Hello,

I run the instrument group for a network of neuroscience labs. We need a multi-probe manipulator rig: it holds one head-fixed mouse and lowers seven silicon probes into its brain at once. We equip forty set-ups a year.

Each probe needs its own three-axis powered manipulator: 20 mm of travel per axis, 5 mm/s, steps of 0.1 µm and 70 g of payload. We record microvolts, so every axis must hold with its power off. Two probes come in within 5 degrees of vertical, two at 60 degrees and three at 20 degrees above level. Users re-aim them by hand and read the angles to one degree. To reach the animal, they must get any probe 200 mm clear without tools, and bring it back to the same spot.

The animal's head may move 20 µm at most under 1 N. The head plate, which is an implant, may weigh 3 g. The station also needs a body cover that lifts off by hand, and a clear screen of at least 180 by 150 mm.

The rig goes on our optical tables (M6 on a 25 mm grid). We have 50 mm pillar posts, 25 mm across and tapped M6, for raising things. The animal station builds on our 300 by 300 by 12.7 mm breadboard. Our probes have a metal cap with a 60 degree dovetail groove, 2.8 mm at its widest and 7 mm long, and their headstages clip on a 7.94 mm rod. Our controller gives 36 V, 2 A for the whole rig, and an RS-485 bus.

Everything stands in a dry, shielded cage, 1.2 m wide and 700 mm high inside, and must stay within it in every position. Two people carry the rig in, so please keep it under 25 kg.

We aim for €35,000 a rig without probes and controller, and have no budget for tooling that forty rigs a year would not repay.

Regards,
Head of instrumentation

## Design

**Seven probes, one point**

The hard part is crowding. Seven manipulators share one small target, and each must be re-aimed without losing it. The loads are small: a stage carries at most about 0.3 kg upright, or 3 N. An arm with three manipulators and their payloads weighs about 3.5 kg.

Seven separate columns on the table would be simple. But each change of angle would then move the tip, and an upright probe needs a long cantilever over the animal. I choose a level ring and upright arcs, both centred on the target, so that azimuth and elevation turn about the tip.

Seven arcs would add three arms and feet of about 1.2 kg each, with three more hinges and latches to pay for. Four arcs are enough: one carries three manipulators, one two, and two carry one each. Motors on these coarse axes would buy nothing that a clamp and a scale do not.

**Sizing the arcs and the ring**

A manipulator's front stands 228 mm from the target. There, two fit on one arc 21 degrees apart. The body is 59 mm long, and its lowest rear corner lies 300 mm out, so the arc's inner rim is at 308 mm.

Each arm is two 8 mm plates, 44 mm deep and 24 mm apart. Sliders run on the inner rims with a tongue between the plates, a shoe bears on the outer rims, and one M6 thumb screw clamps both. About 0.5 N m by hand gives 0.4 kN, which holds 400 × 0.15 × (0.308 + 0.352) = 40 N m. The manipulator asks about 2.5.

The ring is 700 mm outside and 570 inside, which clears the breadboard's 424 mm diagonal. It stands on the pillar posts and puts the target 172 mm above the table. The loaded arm's weight lies some 120 mm inside the track and tips the foot with 4.2 N m, or about 120 N across the 34 mm track. A plain groove would let it lift. The track is therefore a 60 degree dovetail: the foot hooks under the outer flank, and a jaw with an M5 screw pulls under the inner one.

A socket head on that screw would ask for a key at each re-aiming, so a clamping lever draws it. 40 N at 45 mm give 1.8 N m, or about 1.8 kN of pull. The flank gets 0.66 kN of it, which holds each edge of the foot down with some 0.26 kN, against the 120 N. While the arm swings, the hinge's friction of 7.9 N m, worked out below, asks more: with the 33 N that lift the arm, about 250 N across the same 34 mm. That margin is thin, so the test of the return must also show that the foot does not shift; if it does, the jaw needs a longer lever. The screw's hexagon head lies in a slot of the jaw and cannot turn with the lever. A 12 mm spacer sets the lever out past the ring's rim, where it stays about 5 mm clear of the lowest thumb screw with the arm open. Its handle lifts and sets back, so it needs only the lower half of its circle.

Four aluminium quarters weigh 3.0 kg. In steel they would weigh 8.8 and take the rig past 25 kg. Cut as quarters, the blanks also need about 0.30 m² of plate, against 0.49 for a whole ring.

**Getting 200 mm clear**

Drawing an arm straight out by 200 mm would drag an upright probe sideways through the animal, and would nearly fill the cage. A hinge at the arm's root, 331 mm out, lifts the tips as they retreat. Opening by 40 degrees moves them 2 × 343 × sin 20° = 235 mm.

The arm must not fall back. Two disc springs press steel plates on bronze flanges with 3 kN. Two faces at a mean radius of 8.75 mm and a friction of 0.15 hold 2 × 0.15 × 3000 × 0.00875 = 7.9 N m. I estimate that the heaviest arm asks 5.4.

For the return, an eccentric latch draws the plates' toes down on the foot. 40 N on its 32 mm lever give roughly 0.6 kN at 45 degrees, 30 mm from the hinge: about 12 N m of seating. Two set screws take up tolerance and wear, so the cam needs only 0.75 mm of throw and locks itself.

**A stage that holds without current**

A lead screw with a small motor adds backlash, and puts a motor's field beside the electrodes. A piezo stick-slip drive holds by its own friction and needs no gearing.

A 3 × 2 × 9 mm stack moves an alumina pad under a runner on the carriage. A coil spring, compressed by 0.9 mm at about 51 N/mm, presses the pad with 45 N. At a friction of 0.25 that holds 11 N, against the 3 N of an upright axis. The drive is rated 5 N. At 2.5 kHz and 5 µm a step the ceiling is 12.5 mm/s; I expect about 9 against 5 N, so 5 mm/s leaves room for the control loop.

Piezo ceramic fails in tension. A 17-4PH frame, milled 0.06 mm short and aged to H900, grips the stack with about 120 N, or 20 MPa. Crossed roller rails, 32 mm long, guide the 20 mm stroke. Absolute encoders spare a homing run with probes in the brain. All three axes share these parts, so each rig uses 21 identical drives, which serves the price.

**Holding and changing probes**

The headstage clip fixes the rod at 7.94 mm. It lies in the corner of a holder under a hooked jaw, and slides 40 mm for coarse depth. The probe's cap slides on a dovetail at the rod's end, where two M1.6 set screws spread a slit blade inside it.

**A still head**

The head hangs from a square mast, 11.1 mm across and 151 mm free. In stainless steel 1 N bends it by 151³ / (3 × 193,000 × 1270) = 4.7 µm. Aluminium would give 13 µm and leave too little for the arch, bar and stage. A sideways push on the head, 103 mm ahead of the mast, also twists it, which adds some 10 µm there. The head plate is 1.52 mm titanium of about 376 mm², or 2.6 g; steel would weigh 4.5. The body cover sits on two pegs and two pairs of magnets.

**Made forty times a year**

Most metal parts run to 40 to 280 a year. That does not repay dies or moulds, so the load-bearing aluminium is mostly milled from 6061-T6; ring, arms and stages are black anodised. A laser then marks the numbers on the scales; the ring's quarters differ only in these. Arc plates start as laser-cut blanks, flat covers are laser-cut sheet, and pins and screws are turned. The mouse's stand and cover have curved shapes and are printed in PA12. Guides, encoders, stacks, small hand stages, clamping levers and post clamps are bought.

**Cables that follow the motion**

One four-core cable serves each manipulator. It runs down the outside of an arc plate, clear of the slider, to an M8 plug above the root, with its slack in a loop. A driver board behind the tower feeds the three stages. The Z and X leads cross to it in two nested loops that roll with the Y stroke.

**Assembly and service**

Drives are bonded and cured on the bench, then screwed into their stages. Finished manipulators run into the arm from its top, and a tie closes the tips. Station and ring go on the table, then each arm hooks on the track and its jaw is clamped. Probes go on last, with the arm open. The latch screws are reset when the lever nears the foot.

**Check against the brief**

- Seven three-axis manipulators, 20 mm per axis: met between each stage's stops; where the probes converge, less of it can be used.
- 5 mm/s, 0.1 µm steps and 70 g: to be tested; the upright load is 3 N of the rated 5. The parts list must still ask for an encoder finer than 0.1 µm.
- Hold without power: 11 N against 3 by calculation; friction to be tested. A stack cut off at 36 V also shrinks by 5 µm and moves the probe, so each move must end at 0 V; that control is still to be worked out.
- Angles: met. The two steep probes stand at 87.7 degrees, the middle pair goes from 39.5 to 66.6, and the low three go down to 15.5.
- Re-aiming by hand: met, with a thumb screw for elevation and a clamping lever for azimuth.
- Reading to one degree: met, with ticks each degree on the ring and each half degree on the arc. Without numbers the user would have to add 13 degrees to the arc's reading, or 21.5 on the two top sliders. Both scales are therefore numbered in true angles, the ring each five degrees and the arc each ten, and the top sliders have a row of their own, read on the plate without cables. The foot's index stands 5 degrees beside the arm, where the lever does not hide it, and the ring's numbers allow for that.
- 200 mm clear without tools: met, 235 mm. Return to the same spot: to be tested.
- Head movement: estimated at 15 µm without the bought stage and the joints, which leaves them 5; the stage's stiffness must be had from its maker before release, and the whole is to be tested.
- Head plate: met, 2.6 g. Screen: met, 208 by 167 mm. Cover off by hand: met.
- Table and posts: met, with M6 screws on the 25 mm grid. Rod: met, 7.94 mm. Probe cap: the tongue has the groove's 60 degrees and 2.8 mm, fills 4.5 mm of its 7 mm length, and needs a minus tolerance to slide in. Breadboard: met, once four of its holes are drilled out and counterbored for the screws into the table.
- 36 V, 2 A and RS-485: estimated average 1.3 A with all axes running; to be tested.
- Cage: met, about 1.02 m across and 580 mm high with the arms open.
- Mass: met, at an estimated 21 kg.
- Price: not costed; quotes must be set against the €35,000 before release. Hand-set coarse axes, one stage design, four arms and no dies or moulds serve it.

Some weak spots stay open. The probes converge, so one stage run alone can drive a probe into its neighbour; only limits set in the buyer's controller can prevent that. I must work them out for each aim, and ask whether it can hold them. If the hinge's friction falls to 0.12 it holds 6.3 N m, a thin margin over the 5.4 that the heaviest arm asks as it leaves the foot. With its sliders run up it asks more, so its hold must be tried there, under full load, before a probe goes on. That arm's weight lies about 150 mm inside the hinge and 230 above it, so fully open it leans outward on its stop. The stages have no seals. Large changes of elevation or azimuth need the arm opened first.

design.py (build123d, millimetres) builds the pieces and their assembly, and ends with product, the parts list, where each made piece names the folder of its shop programs. Its other words: bodies: what moves as one, the first standing still; joins: how the copies of a body hold; joints: a tree, each at 0 in the pose drawn; stops: copies that meet at the end of a range; springs: their two ends; cables: drawn only; order: each copy with the way it comes from, and how far; show: about six seconds of the product at work; stands: false if it is held, hung or bolted down; mounted: what a wall, door or bench holds; part_of: the larger machine; yearly: how many are made in a year; spec: the ratings, loads, sizes and flows of such a product; drives: what moves each axis; tools: tool points with their payload. Part 1 of 4:

FILE: design.py
"""Multi-probe ring rig: a graduated ring, four arc arms that flip back, seven three-axis piezo manipulators, and the animal station."""
import math
from collections import defaultdict
from types import SimpleNamespace

from build123d import *


# ---------------------------------------------------------------- sizes

PITCH = {1.6: 0.35, 2: 0.4, 2.5: 0.45, 3: 0.5, 4: 0.7, 5: 0.8, 6: 1}
CLEARANCE = {1.6: 1.8, 2: 2.4, 2.5: 2.9, 3: 3.4, 4: 4.5, 5: 5.5, 6: 6.6}
SUNK_HEAD = {2: 4.5, 2.5: 5.6, 3: 6.7, 4: 9, 5: 11.2}  # ISO 10642
SMALL_R, MEDIUM_R, LARGE_R, WIDE_R, DEEP_R = 1.7, 2.1, 3.3, 4.1, 6.5  # inside corners, each a little over a cutter's radius
LEAD_IN, RUN_ON = 0.3, 0.6  # the drill runs on below every blind reamed hole
DOWEL_FIT = 0.03  # a dowel's hole is reamed so much under for a press, or over for a slip fit
KEY_W, KEY_H, KEY_PLAY = 12, 1, 0.06  # the keys that locate one piece on the next

# Ring: M6 on the optical table's 25 mm grid; heights count from its underside. The quarters align one another by their butt ends before they are tightened
TABLE_Z, GRID_TURN = 6, -22.5  # the table's top, above the tips of the breadboard's screws
RING_Z = TABLE_Z + 50  # round this tall station its screws go into the table's own 50 mm pillar posts, 25 across and tapped M6
RING_RI, RING_RO, LEDGE_H = 285, 350, 6
TRACK_RI, TRACK_RO, TRACK_H, TRACK_LAND, DOVETAIL = 297, 331, 12, 0.8, 60
RING_SCREWS = [(x, side * y) for x, y in ((312.5, 37.5), (287.5, 137.5), (237.5, 212.5)) for side in (1, -1)]
RING_SEAT, RING_ADJUST = 5.5, 4
TICK_W, TICK_DEPTH, RING_TICKS, LEDGE_TICK_RO = 1.6, 0.4, [k - 44.5 for k in range(90)], 348.5
LEDGE_TICKS = [(a, 8 if k % 5 == 2 else 5) for k, a in enumerate(RING_TICKS)]  # angle and length
RIM_TICK_R = RING_RO + TICK_W / 2 - TICK_DEPTH

# Foot and jaw
FOOT_RO, FOOT_W, FOOT_TOP, FOOT_CHAMFER = 349, 64, 23, 2
FOOT_BOTTOM, FOOT_ROOF, LIP_TOP, LEG_R = LEDGE_H + 0.3, TRACK_H + 0.2, 7, 293.5
JAW_W, JAW_BACK, JAW_TOP, JAW_SCREW_Z, JAW_SCREW_SEAT = 24, 279, 22, 16, 342
JAW_SCREW_L, JAW_HEAD_W, JAW_HEAD_H, JAW_HEAD_SEAT = 80, 8, 3.5, 282.6  # a slot in the jaw keeps the screw's hexagon head from turning with the lever
JAW_SPACER_L, JAW_LEVER_L = 12, 45  # the spacer sets the lever out past the ring's rim
FOOT_INDEX = 5  # degrees beside the arm, clear of the lever
JAW_WAIST, JAW_LEDGE = 18, 18.5  # the jaw hangs by its shoulders on two ledges, and so pulls the foot down
HEEL_W, HEEL_H = 14, 1  # the jaw's top bears on this heel, 5 above the screw and 12 above the flank: 1.8 kN of pull give 0.66 kN there
GUIDE_Y, GUIDE_Z, GUIDE_L, GUIDE_TIP = 26, 9.2, 10, 3  # two set screws with acetal tips run under the inner flank, and keep the hook in while the jaw is slack
HOOK, HOOK_FLARE, HOOK_CUTTER = 3.3, 0.6, 20  # the foot moves out this far to come off the track; the hook's ends flare to pass the ring's seams
PAD_L, PAD_W, PAD_H = 18, 8, 2.4  # the pads bridge the 11 wide pockets of the ring's screws, and the track shuts them in
PADS = [(x, y) for x in (302, 323) for y in (-21.7, 21.7)]

# Flip hinge and latch
HINGE_X, HINGE_Z, FLIP = 331, 33, 40
BLOCK_X, BLOCK_R, BLOCK_BOTTOM = 293.5, 10, FOOT_TOP - 0.8
PIN_D, SPIGOT_D, SPIGOT_L, BUSH_D, BUSH_L, FLANGE_D, FLANGE_T = 10, 7, 3, 13, 7.5, 20, 1.5
# The hinge screw draws the pin's head on two nested disc springs: each 0.35 flatter than free, they give 3 kN, and the screw takes up wear.
# They press two steel plates, which the stop dowel turns with the arm, on a raised ring of each bush's flange, at a mean radius of 8.8.
# A friction of 0.15 gives 7.9 N m (6.3 at 0.12); the heaviest arm asks 5.4 with its payloads, and 33 N at its top lift it
PIN_HEAD_D, PIN_DRAW, HINGE_THREAD = 12, 0.5, 12  # the pin may be drawn so much further
KEY_FLATS, KEY_DEPTH, CHIP_ROOM = 4, 3, 1.5  # a hexagon socket in the heads of hinge pin and latch shaft holds each while its screw is tightened
DISC_BORE, DISC_T, DISC_FITTED, FRICTION_T, FRICTION_TAIL, RING_BORE, RING_H = 10.2, 1.1, 1.2, 1.21, 3.8, 15, 0.3
STOP_R, STOP_D, STOP_L = 17, 4, 32
LATCH_X, LATCH_D, LATCH_NECK_D, LATCH_HEAD_D, LATCH_FLATS = 301, 8, 11, 12.5, 6
# The latch is an eccentric, 65 degrees short of dead centre and self-locking: 40 N on the lever press it with 0.56 kN under two brass-tipped
# screws in the block's hook, and seat the plates' toes on the foot with 12 N m. It takes up 0.35 before the lever stands as drawn, and 0.12 after.
# The screws are set, 0.8 either way, until it locks there, so no tolerance and no wear is left to the cam. Turned up, its flat passes the hook
CAM_D, CAM_L, CAM_THROW, CAM_FLAT, CAM_BEARS, CAM_BITE, KEYHOLE_D, THROAT_PLAY = 9.5, 23, 0.75, -0.5, 45, 0.03, 11.6, 0.5
HOOK_SCREW_L, HOOK_TIP_D, HOOK_TIP_L, HOOK_SPOT, HOOK_PITCH = 6, 3, 1.2, 5.6, 8
TOE_L, HEEL_RELIEF = 12, 0.5  # the plates bear on the foot only under the latch, 28 to 40 from the hinge
LEVER_L, LEVER_W, LEVER_T, LEVER_GAP, LEVER_DROP = 32, 4.5, 3.04, 0.6, 3  # locked, it has 10 degrees in hand above the foot
LEVER_TAB, LEVER_BEND_R = 18, 3.2  # its end is bent out past the foot, for a finger
LATCH_TURN, LATCH_PIN_R, LATCH_THREAD, PIN_THREAD = 70, 14, 6.5, 9
LEVER_LEAN = 90 - LATCH_TURN + LEVER_DROP  # against the shaft's flats

# Arm: two graduated plates about the target
TARGET_Z, ARC_RI, ARC_RO, ARM_W, PLATE_T, ARC_END_X, ROOT_X = 122, 308, 352, 40, 8, 146, 291
ARC_CHAMFER, SCALE_START, SCALE_SPAN, TICK_RO = 1, -10.5, 70, 350
GAP = ARM_W - 2 * PLATE_T
SPACERS, LATCH_PIN_D, LATCH_PIN_L = [(321, 50), (335, 51)], 3, 8
TIE_R, TIE_ANGLE, TIE_D, TIE_THREAD = 342, 63, 12, 8.8  # one tie joins the plates' tips and stops the shoes; a top slider's nose passes under it
DISC_Y = GAP / 2 - PIN_DRAW - DISC_FITTED - DISC_T  # the springs' seat on the left friction plate
CHEEKS = (FRICTION_T + FLANGE_T - GAP / 2, DISC_Y - FRICTION_T - FLANGE_T)  # the hinge block's right and left face
BLOCK_W, BLOCK_Y = CHEEKS[1] - CHEEKS[0], sum(CHEEKS) / 2
BLOCK_SCREWS = [(x, -5.5) for x in (309, 321)]  # beside the jaw's screw
STOP = (HINGE_X - STOP_R * math.cos(math.radians(FLIP / 2)), HINGE_Z - STOP_R * math.sin(math.radians(FLIP / 2)))

# Cables: each runs down the outside of one plate, clear of the slideway, to its M8 plug above the root
CABLE_D, CABLE_LANES, CLIP_ANGLES, CLIP_LIFT, LOOP_LIFT = 2.5, (316, 320, 324), (40, 27, 14), 2.5, 7
PLUG_D, PLUG_L, PLUG_LANES, PLUG_LIFT = 8.5, 32, (314, 325, 336), 6

# Sliders: angles count down from the probe's axis
SLIDER_L, SLIDER_FACE, TONGUE_W, TONGUE_R, BOSS_W, BOSS_L, BOSS_TOP = 64, 301, GAP - 0.2, 320, 10, 16, 349
SHOE_L, SHOE_RO, SHOE_SEAT, SHOE_TONGUE_R, SHOE_TONGUE_L, SHOE_FORK = 75, 356.5, 356.2, 344, 32, 350
WASHER_T, THUMB_L, THUMB_THREAD, KNOB_D, KNOB_H, KNOB_T, KNOB_LOBES = 1.6, 20, 13, 24, 18, 5, 6
SLIDER_DROP, SHELF_T, BRACKET_SCREWS, BRACKET_SEAT = 23.5, 5, (14, 25), 308
TOP_DROP, TOP_FLANGE_R, TOP_ARCH_X, TOP_SHELF_END, TOP_CREST = 32, 305.5, 274, 289, (321, -151)

# One stage, the same for all three axes: x along the travel, y across, z from the stator to the carriage
STROKE, RAIL_L, RAIL, LAND_W, LAND_H, RAIL_GAP, RAIL_LIFT = 20, 32, 5, 12, 1, 0.5, 0.3
CHANNEL_W, ROOF = LAND_W + 4 * RAIL + 2 * RAIL_GAP, RAIL + RAIL_LIFT
STATOR_W, SKIRT = CHANNEL_W - 0.6, 2.5
RAIL_SCREW_X, RAIL_SCREW_Y, RAIL_SEAT, SIDE_SCREW_X, SIDE_SCREW_Z = 10, 8, 3.2, 6, 2.8
# One moving rail is screwed to its wall. The other has RAIL_PLAY: two set screws push it onto the rollers, then two screws lock it to the roof
RAIL_PLAY, PRELOAD_X, LOCK_X, LOCK_Y, LOCK_SEAT, LOCK_HOLE = 0.2, 8, 13.5, 14, ROOF + 2.5, 2.1
# The drive is a cartridge, bonded and cured on the bench, and screwed to a seat of the stator. The window of its steel frame is 0.06 shorter than
# the stack: the frame is stretched to take it, and its two waved sides, of 2.2 N/um, press it with 120 N (20 MPa). Two hinges on the stack's centre line, one
# to the screwed tab and one to the pad's block, keep bending out of it. A spring under the block, set by a screw, presses the pad on the runner
# with 45 N (51 N/mm); a friction of 0.25 holds 11 N.
# The stack makes 5 um at 36 V against the frame, and the drive has 14 N/um with the pad's contact. Each cycle holds 0 V for 30 us, steps to 11 V and ramps to 36.
# At 2.5 kHz, with 0.3 kg on the carriage, it makes 11 mm/s free, 10 against the 3 N of an upright axis, and 9 against 5 N; the loop holds it to 5 mm/s
DRIVE_X, DRIVE_Y, TIP_W, STACK_L, STACK_W, STACK_SQUEEZE = -4, -2.1, 3, 9, 3, 0.06
FRAME_Z, FRAME_T, FRAME_W, PAD_BLOCK, CROSSBAR, WEB_L, WEB_T = 1.3, 2, 7.4, 4, 1.75, 1, 0.3
WAVE_T, WAVE_R, WAVE_GAP, WAVE_CREST, WAVE_TROUGH = 0.5, 0.85, 0.2, 2.7, 2
STACK_X = DRIVE_X + PAD_BLOCK / 2 + WEB_L + CROSSBAR + STACK_L / 2
TAB_X, TAB_TOP = STACK_X + STACK_L / 2 + CROSSBAR + WEB_L, FRAME_Z + (FRAME_T + WEB_T) / 2
FRAME_SCREWS = [(14.3, y) for y in (-1.9, 1.9)]
SPRING_D, SPRING_WIRE, SPRING_COILS, SPRING_FREE, SPRING_FITTED, DRIVE_SCREW_L = 4, 0.8, 2.5, 5.8, 4.9, 5
RUNNER_L, RUNNER_T, SCALE_L, SCALE_T = STROKE + TIP_W + 1, 1, 28, 0.5
TIP_H = ROOF - RUNNER_T - FRAME_Z - FRAME_T
# The lead comes up beside the read head, 3 from its pads; its jacket ends in the sleeve, and the cores fan out under the scale
SENSOR_X, SENSOR_Y, SENSOR_L, LEAD_X, LEAD_Y, LEAD_HOLE, CORE_D = -2, 4, 8, 5, 3.8, 3, 0.3
LEAD_D, SLEEVE_L, SET_SCREW_L, COVER_GAP = 1.2, 8, 2, 0.5

# Manipulator, all stages at mid-stroke: x away from the target, from the tower's front; z up from the adapter's underside
FRONT_R, WIDTH, LENGTH, HEIGHT, COVER_T, RECESS = 228, 39, 59, 82, 1.9, 0.5
ADAPTER_T, Y_FACE, Y_TOP, GUARD_X, GUARD_Z, GUARD_R = 6, 20, 30, 41, 20, 15
TOWER_L, TOWER_WALL, TOWER_FRONT, TOWER_FLOOR, EDGE_BREAK = 30, 3, 4, 2.5, 0.5
Z_FACE, Z_MID, NOSE_X, NOSE_H = -3, 64, -13, 34
X_FACE, X_MID, X_TOP, X_BOTTOM, X_HEEL, X_LENGTH = 59, -39.5, 74, 52.5, 48.5, 43
X_REAR = X_MID + RAIL_L / 2
X_FRONT = X_REAR - X_LENGTH
SHELF_SCREWS = [(4.5, y) for y in (-12, 12)]
ADAPTER_SCREWS = [(22, y) for y in (-12, 12)]
TOWER_SCREWS, TOWER_DOWELS = [(12, y) for y in (-8, 8)], [(35, y) for y in (-14, 14)]
GUARD_SCREWS, GUARD_SEAT = [(52, y) for y in (-12, 12)], 16
END_SCREWS = [(x, 11.5) for x in (3.5, 35.5)]
CAP_SCREWS = [(27, y) for y in (-16.5, 16.5)]
FRONT_SCREWS = [(y, 69.5) for y in (-15, 15)]
EARTH_SCREW, EARTH_SOCKET = (55.5, 10), (55.5, 16)
STRIP_L, STRIP_W, STRIP_T, STRIP_AT = 32, 6.6, 0.4, (X_FRONT + X_LENGTH / 2 + 1, X_FACE + SIDE_SCREW_Z)
LID_W, LID_WINDOW, GROMMET_LIP = 35, (8, 9.5), 0.6
# The X lead enters the tower under the nose. It and the Z lead leave its back by sleeves, and cross to the guard's grommet in two nested loops
# that roll with the Y stroke between two clips, at radii of 6 and 10 in every position
LEAD_ENTRY_Z, LOOP_Y, LEAD_EXITS = 34.5, -8, {"Z": 73, "X": 77}
LEAD_CLIP_Y, LEAD_CLIP_L, LEAD_LIFT, LEAD_LANE = -0.5, 5, 4.5, (LEAD_EXITS["X"] - LEAD_EXITS["Z"]) / 2
CABLE_WAY, RISER, CABLE_EXIT, CABLE_NOTCH, PLUG_WELL = (8, 54, 16), (46.5, -5), 4.6, 4.5, 17.6
BOARD_X, BOARD_Z, BOARD_W, BOARD_H, BOARD_T, BOARD_R = 51.5, 50, 34, 41, 1.6, 3.5
BOARD_HOLES, STANDOFF_L = [(-12.5, -17.3), (12.5, 17.3)], BOARD_X - BOARD_T - GUARD_X - COVER_T
LID_SCREWS = [(u, BOARD_Z + v) for u, v in BOARD_HOLES]
# A soft pad between the chokes leads the heat of the three damping resistors into the guard's back; the board presses it by 0.5, the resistors by 1.1
THERMAL_W, THERMAL_L, THERMAL_T = 16, 24, 6
# JST SH sockets, all on the board's front: bus and Y open downward, Z and X toward the lid's window
SOCKETS = {"bus": (-CABLE_EXIT, -14.5), "Y": (-RISER[1], -14.5), "Z": (-LOOP_Y, 11.5), "X": (-LOOP_Y, 6)}
WINDOW_Z = BOARD_Z + (SOCKETS["Z"][1] + SOCKETS["X"][1]) / 2
SOCKET_L, SOCKET_T, SOCKET_DEPTH, MATED_L = 4.25, 2.9, 2.9, 6.3
Y_STAGE = Plane((WIDTH / 2, 0, Y_FACE), (0, 1, 0), (0, 0, 1)).location
Z_STAGE = Plane((Z_FACE, 0, Z_MID), (0, 0, 1), (-1, 0, 0)).location
X_STAGE = Plane((X_MID, 0, X_FACE), (-1, 0, 0), (0, 0, 1)).location
BOARD_AT = Plane((BOARD_X, 0, BOARD_Z), (0, -1, 0), (-1, 0, 0)).location

# Rod holder and probe; lengths along the probe count from the target, with the X stage drawn back
HOLDER_X, HOLDER_L, HOLDER_BASE, HOLDER_BOSS, HOLDER_SCREW_Z, HOLDER_JAW_L, HOLDER_JAW_FLOOR = -51.5, 30, 8.5, 15, 5.5, 10, 1.2
HOLDER_RIM_Y, HOLDER_RIM_H = -9, 2
HOLDER_HEEL = -3  # the jaw's heel bears on this wall of its pocket, below the screw
HOLDER_FIXING, HOLDER_DOWELS = 11, [(-11, y) for y in (-7, 7)]
ROD_D, ROD_FROM, ROD_TO, STUD_L, ROD_THREAD = 7.94, 66, 208, 6, 7.5
ROD_SLIDE = (0, 40)  # the plain rod slides in its holder for the coarse depth, and pulls out forward
KNOB_WASHER = 0.6  # a wave washer keeps the jaw rubbing while the rod is turned or slid
HEAD_TIP, TAPER_D, BLADE_END, BLADE_W, BLADE_FLAT, SCOOP_R = 20, 5.4, 44, 4.4, 0.35, 9.525
# The probe's cap slides on the blade's dovetail up to a shoulder; two set screws spread the slit blade in it
TONGUE_END, TAIL_W, TAIL_TOP, TAIL_ROOT, TAIL_RELIEF, SLIT_W, SLIT_END, SLIT_SAW = 27, 2.8, 0.75, 1.45, 2.5, 0.4, 35, 20
HEAD_SCREWS, HEAD_SCREW_DROP, HEAD_SCREW_L, SLIT_LINE = (29.5, 37), 1.8, 2.5, ROD_D / 2 + 1 - SLIT_SAW / 2
PROBE_TIP, SHANK_L, CLIP_FROM, CLIP_L, CLIP_TOP = 7, 10, 68, 15, 4.7
ROD_Z = X_TOP + HOLDER_BASE + ROD_D / 2
SHELF_Z = -ROD_Z  # at mid-stroke every probe points at the arcs' centre

# Animal station, on its breadboard: z from the breadboard's top
BREADBOARD, BREADBOARD_T, GRID, POST_D = 300, 12.7, 25, 12.7
BREADBOARD_SCREWS, BREADBOARD_SEAT = [(87.5, -12.5), (12.5, 87.5), (-87.5, 12.5), (-12.5, -87.5)], -6.7
PEDESTAL_W, PEDESTAL_Y, SOLE_T, PEDESTAL_TOP = 96, (-110, -5), 13, 27
PEDESTAL_SCREWS, PEDESTAL_SEAT, PEDESTAL_UNDER_SEAT = [(-37.5, -62.5), (-37.5, -12.5)], 20.5, 23
STAND_X, STAND_W, STAND_Y, STAND_TOP, STAND_WALL = 8, 76, (-95, -6), 147, 8
STAND_SCREWS = [(STAND_X + side * (STAND_W - STAND_WALL) / 2, y) for side, y in ((-1, -88), (-1, -38), (1, -88), (1, -13))]
# The body cover comes off at every session: two pegs locate it, and two pairs of magnets hold it down
COVER_MAGNETS, COVER_PEGS = ([(STAND_X + side * 24.5, y) for side in (-1, 1)] for y in (-68, -85))
COVER_FLANGE, COVER_REACH, MAGNET_D, MAGNET_T, PEG_D, PEG_L = 3.5, 29.5, 6, 2, 3, 2
MAST, MAST_W, MAST_TOP, XYZ_H, XYZ_FACE = (-37, -103), 11.112, 178, 50, -20
MAST_HOLES, MAST_THREAD, MAST_TOP_THREAD, MAST_PLAY = (113, 134), 9.5, 6, 0.2
MAST_FOOT, MAST_SEAT, MAST_SCREWS, MAST_SCREW_SEAT = PEDESTAL_TOP - 2, PEDESTAL_TOP - 6, [(-2.2, -2.2), (2.2, 2.2)], 3  # a slot clocks the mast, and two screws the stage on it
XYZ_TRAVEL, CORNER_TRAVEL = 10, 12
BAR_X, BAR_Z, BAR_Y, BAR_CLAMP_Y, BAR_CLAMP_SCREWS = -10, 192, (-112, -29), -86, [(-6, 18), (6, 18)]
BAR_FLAT, BAR_DOWEL, BAR_THREAD = 5.6, 4.2, 8  # the knob bears on the bar's flat, and a dowel clocks the arch on its end
ARCH_X, ARCH_Z, ARCH_RI, ARCH_RO, ARCH_T, ARCH_HOLES = 9, 173, 18, 31, 6, (-10, 190, 90)
# The head plate, an implant of 2.6 g, lies on the skull, 3 above the arcs' centre, and is screwed flat on two prongs of the arch.
# With the steel mast, 1 N moves the target by 15 um or less each way
SKULL_Z, HEAD_PLATE_T, PRONG_W, PRONG_H, PRONG_END = 162.5, 1.52, 7, 6, -11.5
PRONG_X, PLATE_BAR = (ARCH_RI + ARCH_RO) / 2, (-13.5, -8)
HEAD_PLATE_SCREWS = [(ARCH_X + side * PRONG_X, PRONG_END - PRONG_W / 2) for side in (-1, 1)]
POST_STUD, POST_NUT, POST_LIFT = 14, 3, 5.5  # a side post is turned to face, and locked by a thin nut
SIDE_POSTS, SIDE_POST_L, SIDE_PLATE_T, SIDE_PLATE_SCREWS = [(x, 12.5) for x in (-137.5, 137.5)], 145, 3.04, (110, 136)
SCREEN_POSTS, SOCKET_H, SOCKET_FLOOR, SCREEN_POST_TOP, CROSS_BAR_Z, CROSS_BAR_DY = [(x, 137.5) for x in (-62.5, 62.5)], 42, 8, 298, 138, -17
SCREEN_W, SCREEN_Z, SCREEN_Y, SCREEN_T, CLAMP_H, CLAMP_GRIP = 208, (68, 235), 98, 3, 16, 9
SPOUT_AT, SPOUT_SLOPE, SPOUT_L, SPOUT_BACK = (0, -28, 30), 10, 50, 11  # the rod carries the user's water spout
CORNER_STAGE, CORNER_CLIP_X, CROSS_BAR_L = (137.5, 112.5), 91, 150

ARMS = {
    "A": (178, -1, [(1, 17.5, False)]),
    "B": (135.5, -1, [(2, 17.5, False)]),
    "C": (156.5, -1, [(3, 17.5, False), (4, 66.5, False), (5, 87.7, True)]),
    "D": (-27, 1, [(6, 66.5, False), (7, 87.7, True)]),
}
OFF_THE_ARC = 110  # at this elevation a slider has left its arm
STAGE_SET = 9.5  # X stands this far back from mid-stroke
AIMS = {1: (0, 2), 2: (0, 2), 3: (0, 2), 4: (2.5, -1), 5: (-2.5, -4), 6: (2.5, -1), 7: (-2.5, -4)}  # Y and Z from mid-stroke: each probe has its own place in the brain
# With its arm flipped open, a foot runs round the ring to the next foot, and a slider from 15.5 degrees to the tie or to the next slider
AZIMUTH_RANGE = {"A": (-8.5, 142), "B": (-149.5, 8), "C": (-8, 8.5), "D": (-142, 149.5)}
ELEVATION_RANGE = {1: (-2, 65.3), 2: (-2, 65.3), 3: (-2, 27), 4: (-27, 0.1), 5: (-27, 3.6), 6: (-51, 0.1), 7: (-51, 3.6)}

# ---------------------------------------------------------------- features that many pieces share

X, Y, Z = Vector(1, 0, 0), Vector(0, 1, 0), Vector(0, 0, 1)
CUT, KEEP = Mode.SUBTRACT, Mode.INTERSECT
UPRIGHT = (Align.CENTER, Align.CENTER, Align.MIN)
BOTH = (1, -1)


def polar(r, degrees, along=0):
    """The point at r in that direction, moved by along at right angles to it."""
    c, s = math.cos(math.radians(degrees)), math.sin(math.radians(degrees))
    return r * c - along * s, r * s + along * c


TIE = Vector(0, TARGET_Z) + Vector(polar(TIE_R, TIE_ANGLE))
ARCH_SCREWS = [polar((ARCH_RI + ARCH_RO) / 2, a) for a in ARCH_HOLES]
HOOK_TIP = Vector(LATCH_X - HINGE_X, 0) + Vector(polar(CAM_THROW, 180 - LATCH_TURN)) + Vector(polar(CAM_D / 2 - CAM_BITE, CAM_BEARS))
HOOK_WAY = Vector(math.cos(math.radians(CAM_BEARS)), 0, math.sin(math.radians(CAM_BEARS)))
HOOK_TIPS = [Vector(HOOK_TIP.X, BLOCK_Y + side * HOOK_PITCH / 2, HOOK_TIP.Y) for side in BOTH]
LATCH_PIN = Vector(LATCH_X, HINGE_Z) + Vector(polar(LATCH_PIN_R, LATCH_TURN - LEVER_DROP, (LEVER_W + LATCH_PIN_D) / 2))


def flank(z):
    """How far the dovetail's flank lies behind the track's edge at height z."""
    return (TRACK_H - TRACK_LAND - z) / math.tan(math.radians(DOVETAIL))


def round_corners(sketch, *corners):
    for u, v, radius in corners:
        fillet(sketch.vertices().sort_by_distance((u, v, 0))[0], radius)


def outline(*corners):
    """A sketch through corners (u, v) or (u, v, radius)."""
    with BuildSketch() as s:
        Polygon(*[c[:2] for c in corners], align=None)
        round_corners(s, *[c for c in corners if len(c) == 3])
    return s.sketch


def window(u0, u1, v0, v1, radius=0):
    with BuildSketch() as s:
        with Locations(((u0 + u1) / 2, (v0 + v1) / 2)):
            RectangleRounded(u1 - u0, v1 - v0, radius) if radius else Rectangle(u1 - u0, v1 - v0)
    return s.sketch


def slots(length, width, places):
    with BuildSketch() as s:
        with Locations(*places):
            SlotOverall(length, width)
    return s.sketch


def band(inner, outer, length):
    """The part of a ring about the origin that lies across +u, so long."""
    with BuildSketch() as s:
        Circle(outer)
        Circle(inner, mode=CUT)
        Rectangle(outer, length, align=(Align.MIN, Align.CENTER), mode=KEEP)
    return s.sketch


def prism(sketch, axis, start, end, mode=Mode.ADD):
    """Extrudes a sketch along an axis: (u, v) is (y, z) along x, (x, z) along y and (x, y) along z."""
    plane, way = {"x": (Plane.YZ.offset(start), X), "y": (Plane.XZ.offset(-start), Y), "z": (Plane.XY.offset(start), Z)}[axis]
    extrude(plane * sketch, end - start, dir=way, mode=mode)


def across(sketch, width, mode=Mode.ADD):
    prism(sketch, "y", -width / 2, width / 2, mode)


def turn(sketch, mode=Mode.ADD):
    """Revolves a sketch of (r, z) about z."""
    revolve(Plane.XZ * sketch, Axis.Z, mode=mode)


def slab(x0, x1, y0, y1, z0, z1, mode=Mode.ADD):
    with Locations(((x0 + x1) / 2, (y0 + y1) / 2, (z0 + z1) / 2)):
        Box(abs(x1 - x0), abs(y1 - y0), abs(z1 - z0), mode=mode)


def peg(way, points, d, length, mode=Mode.ADD):
    with Locations(*[Plane(p, z_dir=way) for p in points]):
        Cylinder(d / 2, length, align=UPRIGHT, mode=mode)


def bore(way, mouths, *steps, sink=0):
    """Holes that go in along way, in steps of (diameter, depth); sink is the diameter of a 90 degree countersink."""
    for d, depth in steps:
        peg(way, mouths, d, depth, CUT)
    if sink:
        with Locations(*[Plane(p, z_dir=way) for p in mouths]):
            Cone(sink / 2, steps[0][0] / 2, (sink - steps[0][0]) / 2, align=UPRIGHT, mode=CUT)


def tapped(way, mouths, size, depth):
    """Blind threads, with the tap drill's run-on below them."""
    bore(way, mouths, (size, depth), (size - PITCH[size], depth + 2.5 * PITCH[size]))


def sunk(way, mouths, size, depth):
    bore(way, mouths, (CLEARANCE[size], depth), sink=SUNK_HEAD[size])


def seat(way, mouths, d, depth, blind=False):
    """Reamed bores for a pin or bush, with their lead-in; a blind one has the drill's run-on below it."""
    bore(way, mouths, (d, depth), *([(round(d - 0.2, 1), depth + RUN_ON)] if blind else []), sink=d + 2 * LEAD_IN)


def key_socket(way, mouth):
    """A broached hexagon, with room for the chips below it."""
    with BuildSketch() as key:
        RegularPolygon(KEY_FLATS / 2, 6, major_radius=False)
    bore(way, [(0, 0, mouth)], (KEY_FLATS + 0.1, KEY_DEPTH + CHIP_ROOM))
    prism(key.sketch, "z", mouth, mouth + way.Z * KEY_DEPTH, CUT)


# ---------------------------------------------------------------- ring, foot and arm


def make_ring_segment(ticks=True):
    root, neck = flank(LEDGE_H), TRACK_H - TRACK_LAND
    section = outline((RING_RI, 0), (RING_RO, 0), (RING_RO, LEDGE_H), (TRACK_RO - root, LEDGE_H), (TRACK_RO, neck), (TRACK_RO, TRACK_H),
                      (TRACK_RI, TRACK_H), (TRACK_RI, neck), (TRACK_RI + root, LEDGE_H), (RING_RI, LEDGE_H))
    at_screws = [Location((x, y), math.degrees(math.atan2(y, x))) for x, y in RING_SCREWS]
    with BuildPart() as p:
        revolve(Rot(0, 0, -45) * (Plane.XZ * section), Axis.Z, 90)
        prism(slots(11 + RING_ADJUST, 11, at_screws), "z", RING_SEAT, TRACK_H, CUT)
        prism(slots(CLEARANCE[6] + RING_ADJUST, CLEARANCE[6], at_screws), "z", 0, RING_SEAT, CUT)
        if ticks:  # every degree, on the rim and on the ledge
            peg(Z, [(*polar(RIM_TICK_R, a), 0) for a in RING_TICKS], TICK_W, LEDGE_H, CUT)
            for length in sorted({length for _, length in LEDGE_TICKS}):
                places = [Location(polar(LEDGE_TICK_RO - length / 2, a), a) for a, long in LEDGE_TICKS if long == length]
                prism(slots(length, TICK_W, places), "z", LEDGE_H - TICK_DEPTH, LEDGE_H, CUT)
    return p.part


def hook_flares():
    return [polar(math.sqrt((TRACK_RO - flank(FOOT_ROOF) + HOOK_FLARE - HOOK_CUTTER / 2) ** 2 - (FOOT_W / 2) ** 2), 0, side * FOOT_W / 2) for side in BOTH]


def make_foot():
    lip, back, wide = TRACK_RO - flank(LIP_TOP), TRACK_RI + 1.7, HOOK_CUTTER / 2
    with BuildSketch() as round_heel:
        add(window(JAW_BACK - 10, back, -JAW_W / 2 - 0.1, JAW_W / 2 + 0.1, MEDIUM_R))
        add(band(TRACK_RI + flank(FOOT_ROOF), FOOT_RO, HEEL_W), mode=CUT)
        round_corners(round_heel, *[(back, side * HEEL_W / 2, MEDIUM_R) for side in BOTH])
    with BuildPart() as p:
        prism(band(RING_RI, FOOT_RO, FOOT_W), "z", FOOT_BOTTOM, FOOT_TOP)
        chamfer(p.faces().sort_by(Axis.Z)[-1].edges(), FOOT_CHAMFER)
        turn(outline((LEG_R, 0), (lip, 0), (lip, LIP_TOP), (TRACK_RO - flank(FOOT_ROOF), FOOT_ROOF), (LEG_R, FOOT_ROOF)), CUT)
        with Locations(*[(x, y, FOOT_BOTTOM) for x, y in hook_flares()]):
            Cone(wide + flank(FOOT_ROOF) - flank(FOOT_BOTTOM), wide, FOOT_ROOF - FOOT_BOTTOM, align=UPRIGHT, mode=CUT)
        prism(window(JAW_BACK - 10, back, -JAW_WAIST / 2 - 0.2, JAW_WAIST / 2 + 0.2, MEDIUM_R), "z", 0, JAW_TOP - HEEL_H, CUT)
        prism(round_heel.sketch, "z", JAW_LEDGE, FOOT_TOP, CUT)
        slab(JAW_BACK, RING_RO, CHEEKS[0] - KEY_PLAY, CHEEKS[1] + KEY_PLAY, BLOCK_BOTTOM, FOOT_TOP, CUT)
        prism(window(HINGE_X - 5, HINGE_X + 5, -GAP / 2 - 1, GAP / 2 + 1, MEDIUM_R), "z", BLOCK_BOTTOM, FOOT_TOP, CUT)  # room for flanges, friction plates and disc springs
        bore(-X, [(FOOT_RO, 0, JAW_SCREW_Z)], (9, FOOT_RO - JAW_SCREW_SEAT), (CLEARANCE[5], FOOT_RO - LEG_R))
        bore(X, [(JAW_BACK, side * GUIDE_Y, GUIDE_Z) for side in BOTH], (4, TRACK_RI - JAW_BACK))
        sunk(Z, [(x, y, FOOT_ROOF) for x, y in BLOCK_SCREWS], 4, FOOT_TOP)
        prism(slots(PAD_L, PAD_W, [Location(at, 90) for at in PADS]), "z", FOOT_ROOF, TRACK_H + PAD_H, CUT)
        peg(Z, [(*polar(FOOT_RO + TICK_W / 2 - TICK_DEPTH, -FOOT_INDEX), FOOT_BOTTOM)], TICK_W, 8, CUT)  # the index that the ring's scale is read by
    return p.part


def make_foot_jaw():
    toe, face = TRACK_RI + flank(LIP_TOP), TRACK_RI + flank(FOOT_ROOF)
    with BuildPart() as p:
        turn(outline((JAW_BACK - 5, FOOT_BOTTOM), (toe, FOOT_BOTTOM), (toe, LIP_TOP), (face, FOOT_ROOF), (face, JAW_TOP), (JAW_BACK - 5, JAW_TOP)))
        w = JAW_W / 2
        prism(outline((JAW_BACK, 4 - w), (JAW_BACK + 2, -w), (TRACK_RO, -w), (TRACK_RO, w), (JAW_BACK + 2, w), (JAW_BACK, w - 4)), "z", 0, JAW_TOP, KEEP)
        for side in BOTH:
            slab(JAW_BACK, TRACK_RO, side * JAW_WAIST / 2, side * w, 0, JAW_LEDGE, CUT)
        slot = JAW_HEAD_W / 2 + 0.05
        slab(JAW_BACK, JAW_HEAD_SEAT, -slot, slot, 0, JAW_TOP, CUT)
        bore(X, [(JAW_BACK, 0, JAW_SCREW_Z)], (CLEARANCE[5], TRACK_RI + 3 - JAW_BACK))
    return p.part


def make_glide_pad():
    tight = 0.06  # pressed in
    with BuildPart() as p:
        prism(slots(PAD_L + tight, PAD_W + tight, [Location((0, 0), 90)]), "z", 0, PAD_H)
        chamfer(p.faces().sort_by(Axis.Z)[0].edges(), LEAD_IN)
    return p.part


def make_hinge_block(hook_holes=True):
    """About the hinge's axis."""
    swing, top, low, (right, left) = HINGE_X - LATCH_X, BLOCK_R, BLOCK_BOTTOM - HINGE_Z, CHEEKS
    with BuildSketch() as throat:
        Rectangle(2 * swing, 2 * top, align=(Align.MAX, Align.MIN))
        Circle(swing - CAM_FLAT - THROAT_PLAY, mode=CUT)
    with BuildSketch() as stop_slot:  # its upper end meets the dowel when the arm is open
        SlotArc(Edge.make_circle(STOP_R, start_angle=180 - FLIP / 2 + 0.67, end_angle=180 + FLIP / 2 + 1), STOP_D + 0.4)
    with BuildPart() as p:
        prism(outline((BLOCK_X - HINGE_X, low), (top, low), (top, top, BLOCK_R), (BLOCK_X - HINGE_X, top)), "y", right, left)
        across(throat.sketch, GAP, CUT)
        across(stop_slot.sketch, GAP, CUT)
        bore(Y, [(-swing, right, 0)], (KEYHOLE_D, BLOCK_W))
        seat(-Y, [(0, left, 0)], BUSH_D, BLOCK_W / 2)
        seat(Y, [(0, right, 0)], BUSH_D, BLOCK_W / 2)
        tapped(Z, [(x - HINGE_X, y, low) for x, y in BLOCK_SCREWS], 4, 7)
        if hook_holes:
            bore(HOOK_WAY, [tip + HOOK_SPOT * HOOK_WAY for tip in HOOK_TIPS], (CLEARANCE[5], top))
            bore(HOOK_WAY, [tip - HOOK_WAY for tip in HOOK_TIPS], (5, HOOK_SPOT + 1))
    return p.part


def make_hinge_bush():
    """Pressed in; only the outer ring of its flange rubs."""
    r = BUSH_D / 2 + 0.02
    with BuildPart() as p:
        turn(outline((PIN_D / 2, -FLANGE_T), (FLANGE_D / 2, -FLANGE_T), (FLANGE_D / 2, 0), (r, 0), (r, BUSH_L - LEAD_IN), (r - LEAD_IN, BUSH_L), (PIN_D / 2, BUSH_L)))
        bore(Z, [(0, 0, -FLANGE_T)], (RING_BORE, RING_H))
    return p.part


def make_friction_plate():
    """About the hinge's axis; it slides on the pin, and its tail, along x, on the stop dowel, without play."""
    with BuildSketch() as shape:
        Circle(FLANGE_D / 2)
        add(slots(STOP_R + 2 * FRICTION_TAIL, 2 * FRICTION_TAIL, [(STOP_R / 2, 0)]))
        round_corners(shape, *[(FLANGE_D / 2, side * FRICTION_TAIL, 2) for side in BOTH])
    with BuildPart() as p:
        prism(shape.sketch, "z", 0, FRICTION_T)
        bore(Z, [(0, 0, 0)], (PIN_D + DOWEL_FIT, FRICTION_T))
        bore(Z, [(STOP_R, 0, 0)], (STOP_D + DOWEL_FIT, FRICTION_T))
    return p.part


def make_hinge_pin():
    """The face of its head that bears on the springs is z = 0; the head runs in the left plate, and the tip in the right one."""
    r, head, top, tip = PIN_D / 2 - 0.02, PIN_HEAD_D / 2 - 0.02, PLATE_T + PIN_DRAW, 2 * PIN_DRAW - GAP - SPIGOT_L
    with BuildPart() as p:
        turn(outline((0, tip), (r - LEAD_IN, tip), (r, tip + LEAD_IN), (r, 0), (head, 0), (head, top - LEAD_IN), (head - LEAD_IN, top), (0, top)))
        tapped(Z, [(0, 0, tip)], 5, HINGE_THREAD)
        key_socket(-Z, top)
    return p.part


def make_arm_pin():
    """Two of them space the plates above the hinge."""
    r, s, end = PIN_D / 2 - 0.02, SPIGOT_D / 2 - 0.015, GAP / 2 + SPIGOT_L
    half = [(r, GAP / 2 - LEAD_IN), (r - LEAD_IN, GAP / 2), (s, GAP / 2), (s, end - LEAD_IN), (s - LEAD_IN, end), (0, end)]
    with BuildPart() as p:
        turn(outline(*[(u, -v) for u, v in half[::-1]], *half))
        for side in BOTH:
            tapped(-side * Z, [(0, 0, side * end)], 5, PIN_THREAD)
    return p.part


def make_arm_tie():
    """It goes in between the plates' tips after the sliders."""
    with BuildPart() as p:
        Cylinder(TIE_D / 2, GAP)
        chamfer(p.edges().filter_by(GeomType.CIRCLE), LEAD_IN)
        for side in BOTH:
            tapped(-side * Z, [(0, 0, side * GAP / 2)], 5, TIE_THREAD)
    return p.part


def make_arc_plate(side, ticks=True):
    """The plate on the +y or -y side of an arm, about the ring's axis."""
    inside, outside, flare_z = side * GAP / 2, side * ARM_W / 2, 47
    flare_x, toe, heel = math.sqrt(ARC_RI**2 - (TARGET_Z - flare_z) ** 2), ROOT_X + TOE_L, FOOT_TOP + HEEL_RELIEF
    with BuildSketch() as shape:
        with Locations((0, TARGET_Z)):
            Circle(ARC_RO)
            Circle(ARC_RI, mode=CUT)
        Polygon((ROOT_X, FOOT_TOP), (ARC_RI, FOOT_TOP), (ARC_RI, flare_z), (flare_x, flare_z), (ROOT_X, flare_z - 7), align=None)
        add(window(ARC_END_X, RING_RO + 10, FOOT_TOP, 500), mode=KEEP)
        add(outline((toe, FOOT_TOP), (RING_RO, FOOT_TOP), (RING_RO, heel), (toe + 2, heel, 8)), mode=CUT)
        round_corners(shape, (ARC_END_X, TARGET_Z + 320, 12), (HINGE_X + 7, heel, BLOCK_R + 0.5), (flare_x, flare_z, DEEP_R), (ROOT_X, flare_z - 7, 4))
    with BuildPart() as p:
        prism(shape.sketch, "y", inside, outside)
        chamfer(p.faces().sort_by(Axis.Y)[-1 if side > 0 else 0].edges(), ARC_CHAMFER)
        for length, degrees in tick_rows() if ticks else ():
            places = [Pos(0, TARGET_Z) * Location(polar(TICK_RO - length / 2, a), a) for a in degrees]
            prism(slots(length, TICK_W, places), "y", outside - side * TICK_DEPTH, outside, CUT)
        sunk(-side * Y, [(x, outside, z) for x, z in (*SPACERS, (TIE.X, TIE.Y))], 5, PLATE_T)
        seat(side * Y, [(x, inside, z) for x, z in SPACERS], SPIGOT_D, SPIGOT_L + 0.1, blind=True)
        if side > 0:
            seat(-Y, [(HINGE_X, outside, HINGE_Z)], PIN_HEAD_D, PLATE_T)
        else:
            sunk(Y, [(HINGE_X, outside, HINGE_Z)], 5, PLATE_T)
            seat(-Y, [(HINGE_X, inside, HINGE_Z)], PIN_D, SPIGOT_L + 0.1, blind=True)
        seat(side * Y, [(STOP[0], inside, STOP[1])], STOP_D + side * DOWEL_FIT, (STOP_L - GAP) / 2 + 0.3, blind=True)
        seat(-side * Y, [(LATCH_X, outside, HINGE_Z)], LATCH_D if side > 0 else LATCH_NECK_D, PLATE_T)
        if side > 0:  # the pin that ends the travel of the latch lever
            seat(-Y, [(LATCH_PIN.X, outside, LATCH_PIN.Y)], LATCH_PIN_D - DOWEL_FIT, LATCH_PIN_L / 2, blind=True)
    return p.part


def tick_rows():
    """The arc's scale as (length, angles): half degrees, degrees, fives and tens."""
    marks = range(SCALE_SPAN + 1)
    first = round(SCALE_START + SLIDER_DROP)  # the probe's true elevation at the first mark
    return [(6, [SCALE_START + k - 0.5 for k in marks if k]), (11, [SCALE_START + k for k in marks if (first + k) % 5]),
            (13, [SCALE_START + k for k in marks if (first + k) % 10 == 5]), (16, [SCALE_START + k for k in marks if (first + k) % 10 == 0])]


def make_left_arc_plate(ticks=True):
    return make_arc_plate(1, ticks)


def make_right_arc_plate(ticks=True):
    return make_arc_plate(-1, ticks)


def make_latch_shaft(finished=True):
    """Along z through the arm; between its two journals lies the eccentric, thrown toward -y, with its flat toward +y."""
    r, neck, head, shoulder = LATCH_D / 2 - 0.02, LATCH_NECK_D / 2 - 0.02, -ARM_W / 2, ARM_W / 2 + LEVER_GAP
    end, half = shoulder + LEVER_T - 0.14, CAM_L / 2
    with BuildSketch() as round_cam:
        Circle(LATCH_HEAD_D)
        with Locations((0, -CAM_THROW)):
            Circle(CAM_D / 2, mode=CUT)
        add(window(-CAM_D, CAM_D, CAM_FLAT, CAM_D))
    with BuildPart() as p:
        turn(outline((0, head - 1.5), (LATCH_HEAD_D / 2, head - 1.5), (LATCH_HEAD_D / 2, head), (neck, head), (neck, half), (r, half), (r, end - LEAD_IN), (r - LEAD_IN, end), (0, end)))
        if finished:
            prism(round_cam.sketch, "z", -half, half, CUT)
            for side in BOTH:
                slab(-5, 5, side * LATCH_FLATS / 2, side * 5, shoulder, end, CUT)
        tapped(-Z, [(0, 0, end)], 4, LATCH_THREAD)
        key_socket(Z, head - 1.5)
    return p.part


def upturn(start, radius, thickness, top):
    """The section of a sheet that bends up by a right angle, from u = start."""
    with BuildSketch() as s:
        with Locations((start, radius + thickness)):
            Circle(radius + thickness)
            Circle(radius, mode=CUT)
            Rectangle(2 * top, 2 * top, align=(Align.MIN, Align.MAX), mode=KEEP)
        add(window(start + radius, start + radius + thickness, radius + thickness, top))
    return s.sketch


def lever_flat(length):
    hub = 6.5
    neck = math.sqrt(hub**2 - (LEVER_W / 2) ** 2)
    with BuildSketch() as eye:
        Circle(LATCH_D / 2 + 0.1)
        Rectangle(2 * LATCH_D, LATCH_FLATS + 0.2, rotation=-LEVER_LEAN, mode=KEEP)
    with BuildSketch() as shape:
        Circle(hub)
        add(window(0, length, -LEVER_W / 2, LEVER_W / 2))
        round_corners(shape, *[(neck, side * LEVER_W / 2, 3) for side in BOTH])
        add(eye.sketch, mode=CUT)
    return shape.sketch


def make_latch_lever():
    """About the shaft, along x."""
    bend = LEVER_L - LEVER_T - LEVER_BEND_R
    with BuildPart() as p:
        prism(lever_flat(bend), "z", 0, LEVER_T)
        across(upturn(bend, LEVER_BEND_R, LEVER_T, LEVER_TAB), LEVER_W)
    return p.part


# ---------------------------------------------------------------- sliders and brackets, about the target


def thumb_boss(drop=0):
    """The boss between the plates that the thumb screw draws outward."""
    half = [(TONGUE_R - 1, BOSS_L / 2 + 5), (TONGUE_R, BOSS_L / 2 + 5), (TONGUE_R, BOSS_L / 2, WIDE_R), (BOSS_TOP, BOSS_L / 2)]
    across(Rot(0, 0, -drop) * outline(*[(u, -v, *r) for u, v, *r in half], *half[::-1]), BOSS_W)
    (x, z), (u, w) = polar(BOSS_TOP, -drop), polar(-1, -drop)
    tapped((u, 0, w), [(x, 0, z)], 6, THUMB_THREAD)


def make_slider():
    half = SLIDER_L / 2
    with BuildPart() as p:
        across(band(RING_RI, ARC_RI, SLIDER_L), ARM_W)
        across(window(SLIDER_FACE, ARC_RO, -half, half), ARM_W, KEEP)
        across(window(SLIDER_FACE, TONGUE_R, -half, half), TONGUE_W)
        thumb_boss()
        slab(SLIDER_FACE, SLIDER_FACE + KEY_H + 0.2, -KEY_W / 2, KEY_W / 2, -SLIDER_L, SLIDER_L, CUT)
        bore(-X, [(BOSS_TOP, 0, b) for b in BRACKET_SCREWS], (7.5, BOSS_TOP - BRACKET_SEAT), (CLEARANCE[4], BOSS_TOP - SLIDER_FACE))
    return p.part


def shelf_holes(z):
    bore(Z, [(FRONT_R + x, y, z - 3 * SHELF_T) for x, y in SHELF_SCREWS], (6.5, 2 * SHELF_T), (CLEARANCE[3], 3 * SHELF_T))


def make_bracket():
    """In the probe's frame: a wedge between the slider's face and the manipulator's shelf, with a key on each."""
    slant, (u, w) = math.radians(SLIDER_DROP), polar(-1, -SLIDER_DROP)

    def wedge(face, top):
        foot = (FRONT_R, SHELF_Z - SHELF_T - 1)
        toe = Vector(polar(SLIDER_FACE, -SLIDER_DROP))
        toe += (toe - Vector(foot)) * (face - SLIDER_FACE) / (toe - Vector(foot)).dot(Vector(-u, -w))
        return outline((FRONT_R, top), (*foot, 2), (toe.X, toe.Y), ((face + top * math.sin(slant)) / math.cos(slant), top))

    with BuildPart() as p:
        across(wedge(SLIDER_FACE, SHELF_Z), WIDTH)
        across(wedge(SLIDER_FACE + KEY_H, SHELF_Z + KEY_H), KEY_W - KEY_PLAY)
        shelf_holes(SHELF_Z)
        tapped((u, 0, w), [(x, 0, z) for x, z in (polar(SLIDER_FACE + KEY_H, -SLIDER_DROP, b) for b in BRACKET_SCREWS)], 4, 7.5)
    return p.part


def make_top_slider():
    """In the probe's frame: slider and shelf in one, with a nose that runs out under the tie, past the end of the arc."""
    under, back = SHELF_Z - SHELF_T, SHOE_TONGUE_L / 2 + 2
    along = lambda r, b: polar(r, -TOP_DROP, b)
    with BuildSketch() as shape:
        Circle(TIE_R - TIE_D / 2 - 0.5)
        Circle(TOP_FLANGE_R, mode=CUT)
        Polygon((FRONT_R, SHELF_Z), (FRONT_R, under), (TOP_ARCH_X, under), (TOP_ARCH_X, -150), (TOP_SHELF_END + 5, SHELF_Z), align=None)
        Polygon((FRONT_R, SHELF_Z), (FRONT_R, -150), along(RING_RI, -SLIDER_L / 2), along(TONGUE_R, -SLIDER_L / 2), along(TONGUE_R, back),
                along(ARC_RO, back), TOP_CREST, (TOP_SHELF_END, SHELF_Z), align=None, mode=KEEP)
        round_corners(shape, (TOP_ARCH_X, under, 24), (TOP_ARCH_X, -135, 20), (*along(TONGUE_R, back), WIDE_R))
    with BuildSketch() as flange:
        add(shape.sketch)
        Circle(ARC_RI, mode=KEEP)
    with BuildPart() as p:
        across(shape.sketch, TONGUE_W)
        across(flange.sketch, ARM_W)
        thumb_boss(TOP_DROP)
        across(window(FRONT_R, TOP_SHELF_END, SHELF_Z, SHELF_Z + KEY_H), KEY_W - KEY_PLAY)
        shelf_holes(SHELF_Z)
    return p.part

def make_shoe(ticks=True):
    half = SHOE_TONGUE_L / 2
    with BuildSketch() as tongue:
        add(band(ARC_RO, SHOE_RO, SHOE_L))
        add(window(SHOE_TONGUE_R, ARC_RO + 1, -half, half))
        round_corners(tongue, *[(ARC_RO, side * half, LARGE_R) for side in BOTH])
    with BuildPart() as p:
        across(band(ARC_RO, SHOE_RO, SHOE_L), ARM_W)
        across(tongue.sketch, TONGUE_W)
        slab(SHOE_TONGUE_R, SHOE_FORK, -BOSS_W / 2 - KEY_PLAY, BOSS_W / 2 + KEY_PLAY, -SHOE_L, SHOE_L, CUT)
        bore(-X, [(SHOE_RO, 0, 0)], (13, SHOE_RO - SHOE_SEAT), (CLEARANCE[6], SHOE_RO - SHOE_FORK))
        for side in BOTH if ticks else ():  # the index that the arc's scale is read by
            slab(ARC_RO - 1, SHOE_RO, side * ARM_W / 2, side * (ARM_W / 2 - TICK_DEPTH), -TICK_W / 2, TICK_W / 2, CUT)
    return p.part


def make_thumb_screw():
    """The collar's face is z = 0."""
    head = KNOB_H - KNOB_T
    with BuildPart() as p:
        turn(outline((0, -THUMB_L), (2.3, -THUMB_L), (3, 0.7 - THUMB_L), (3, 0), (5.5, 0), (5.5, head), (KNOB_D / 2, head), (KNOB_D / 2, KNOB_H), (0, KNOB_H)))
        with Locations((0, 0, head)), PolarLocations(KNOB_D / 2 + 2.5, KNOB_LOBES):
            Cylinder(5, KNOB_T, align=UPRIGHT, mode=CUT)
    return p.part


# ---------------------------------------------------------------- the three stages

RAIL_SCREWS = [(x * RAIL_SCREW_X, y * RAIL_SCREW_Y) for x in BOTH for y in BOTH]
LOCK_SCREWS = [(x * LOCK_X, LOCK_Y) for x in BOTH]


def stator(stage, lead_depth):
    """The land between the fixed rails with the seat of the drive's frame, the threads of rails and frame, and the thread that takes the drive's spring and screw."""
    half, w = RAIL_L / 2, LAND_W / 2
    with Locations(stage):
        slab(-half, half, -w, w, 0, LAND_H)
        slab(TAB_X, half, -w, w, 0, FRAME_Z)
        tapped(-Z, [(x, y, 0) for x, y in RAIL_SCREWS], 1.6, 3.5)
        tapped(-Z, [(x, DRIVE_Y + y, FRAME_Z) for x, y in FRAME_SCREWS], 1.6, 4.5)
        bore(-Z, [(DRIVE_X, DRIVE_Y, LAND_H)], (5, 10))
        bore(-Z, [(LEAD_X, LEAD_Y, LAND_H)], (LEAD_HOLE, lead_depth))


def side_screws(recess):
    return [(x * SIDE_SCREW_X, recess - WIDTH / 2, SIDE_SCREW_Z) for x in BOTH]


def carriage(stage, recess=0):
    """The channel that takes the moving rails, the holes of their screws, and the threads of the screws that set the rollers' preload."""
    with Locations(stage):
        slab(-30, 30, -CHANNEL_W / 2, CHANNEL_W / 2 + RAIL_PLAY, -12, ROOF, CUT)
        sunk(Y, side_screws(recess), 2, 4)
        bore(-Y, [(x * PRELOAD_X, WIDTH / 2, SIDE_SCREW_Z) for x in BOTH], (2, 4))
        bore(Z, [(x, y, ROOF) for x, y in LOCK_SCREWS], (LOCK_HOLE, LOCK_SEAT - ROOF))
        bore(Z, [(x, y, LOCK_SEAT) for x, y in LOCK_SCREWS], (3.5, 16))


def make_drive_frame():
    """As cut, before it is stretched round the stack: the pad's block, a hinge, the window with its waved sides, a hinge and the tab."""
    low, high, w, block, half = FRAME_Z, FRAME_Z + FRAME_T, FRAME_W / 2, PAD_BLOCK / 2, (STACK_L - STACK_SQUEEZE) / 2
    front, waist = DRIVE_X + block + WEB_L, STACK_W / 2 + WAVE_GAP
    shift = WAVE_T / 2 * math.tan(math.atan2(w - WAVE_T - waist, WAVE_CREST - WAVE_TROUGH) / 2)  # keeps the slopes as thick as the rest

    def wave(*corners):
        return [*((STACK_X - u, v, r) for u, v, r in corners), *((STACK_X + u, v, r) for u, v, r in corners[::-1])]

    def both_sides(half_outline):
        return outline(*[(u, -v, *r) for u, v, *r in half_outline], *half_outline[::-1])

    outside = wave((WAVE_CREST - shift, w, WAVE_R + WAVE_T), (WAVE_TROUGH - shift, waist + WAVE_T, WAVE_R))
    inside = wave((half, w - WAVE_T, WAVE_R), (WAVE_CREST + shift, w - WAVE_T, WAVE_R), (WAVE_TROUGH + shift, waist, WAVE_R + WAVE_T))
    with BuildPart() as p:
        prism(both_sides([(DRIVE_X - block, block), (front, block, WAVE_R), (front, w), *outside, (RAIL_L / 2, w)]), "z", low, high)
        prism(both_sides(inside), "z", low, high, CUT)
        for start, end in ((front - WEB_L, front), (TAB_X - WEB_L, RAIL_L / 2)):
            slab(start, end, -w, w, TAB_TOP, high, CUT)
            slab(start, start + WEB_L, -w, w, low, TAB_TOP - WEB_T, CUT)
        bore(Z, [(x, y, low) for x, y in FRAME_SCREWS], (CLEARANCE[1.6], FRAME_T))
    return p.part


def make_drive_spring():
    with BuildPart() as p:
        turn(window(SPRING_D / 2 - SPRING_WIRE, SPRING_D / 2, 0, SPRING_FITTED))
    return p.part


def side_edges(builder):
    """The outlines of a profile's two sides."""
    faces = builder.faces().sort_by(Axis.Y)
    return [*faces[0].edges(), *faces[-1].edges()]


def make_adapter():
    start, end, width = CABLE_WAY
    with BuildPart() as p:
        slab(0, LENGTH, -WIDTH / 2, WIDTH / 2, 0, ADAPTER_T)
        prism(window(start + KEY_PLAY, end - KEY_PLAY, KEY_PLAY - width / 2, width / 2 - KEY_PLAY, LARGE_R + 1), "z", ADAPTER_T, ADAPTER_T + KEY_H)
        slab(0, LENGTH, -KEY_W / 2, KEY_W / 2, 0, KEY_H + 0.2, CUT)
        bore(Z, [(x, y, 0) for x, y in SHELF_SCREWS], (3, ADAPTER_T))
        sunk(Z, [(x, y, 0) for x, y in ADAPTER_SCREWS], 3, ADAPTER_T)
        bore(Z, [(x, y, 0) for x, y in GUARD_SCREWS], (5, ADAPTER_T))  # the guard comes off without the adapter
    return p.part


def make_base():
    """Stator of the Y stage, and the guard's seat."""
    start, end, width = CABLE_WAY
    step, edge, half = Y_FACE - SKIRT - 0.5, (WIDTH - STATOR_W) / 2, WIDTH / 2 - COVER_T
    with BuildPart() as p:
        across(outline((0, ADAPTER_T), (GUARD_X, ADAPTER_T), (GUARD_X, step), (WIDTH - edge, step), (WIDTH - edge, Y_FACE), (edge, Y_FACE), (edge, step), (0, step)), 2 * half)
        slab(GUARD_X, LENGTH, -WIDTH / 2, WIDTH / 2, ADAPTER_T, GUARD_Z)
        stator(Y_STAGE, Y_FACE - ADAPTER_T)
        prism(window(start, end, -width / 2, width / 2, LARGE_R), "z", ADAPTER_T, ADAPTER_T + 7, CUT)
        bore(-Z, [(*RISER, GUARD_Z)], (LEAD_HOLE, GUARD_Z - ADAPTER_T))
        tapped(Z, [(x, y, ADAPTER_T) for x, y in ADAPTER_SCREWS], 3, 5)
        bore(Z, [(x, y, ADAPTER_T) for x, y in GUARD_SCREWS], (5.2, GUARD_SEAT - ADAPTER_T), (CLEARANCE[2.5], GUARD_Z))
        for side in BOTH:
            tapped(-side * Y, [(x, side * half, z) for x, z in END_SCREWS], 2, 4.8)
        tapped(Y, [(x, -WIDTH / 2, z) for x, z in (EARTH_SCREW, EARTH_SOCKET)], 2.5, 3.5)
    return p.part


def make_end_plate():
    """Closes the Y stage; the moving rails pass beside its tongue."""
    step, tongue, top = Y_FACE - SKIRT - 0.5, LAND_W / 2 + RAIL, Y_FACE + ROOF - RUNNER_T - COVER_GAP
    mid, low = WIDTH / 2, ADAPTER_T + 0.3
    with BuildPart() as p:
        prism(outline((-mid, low, 1), (mid, low, 1), (mid, step), (tongue, step, 1), (tongue, top), (-tongue, top), (-tongue, step, 1), (-mid, step)), "z", 0, COVER_T)
        sunk(-Z, [(x - mid, z, COVER_T) for x, z in END_SCREWS], 2, COVER_T)
    return p.part


def make_y_carriage():
    with BuildPart() as p:
        slab(0, WIDTH, -WIDTH / 2, WIDTH / 2, Y_FACE - SKIRT, Y_TOP)
        carriage(Y_STAGE)
        seat(-Z, [(x, y, Y_TOP) for x, y in TOWER_DOWELS], 2, 3, blind=True)
        bore(-Z, [(x, y, Y_TOP) for x, y in TOWER_SCREWS], (2.5, Y_TOP - Y_FACE))
    return p.part
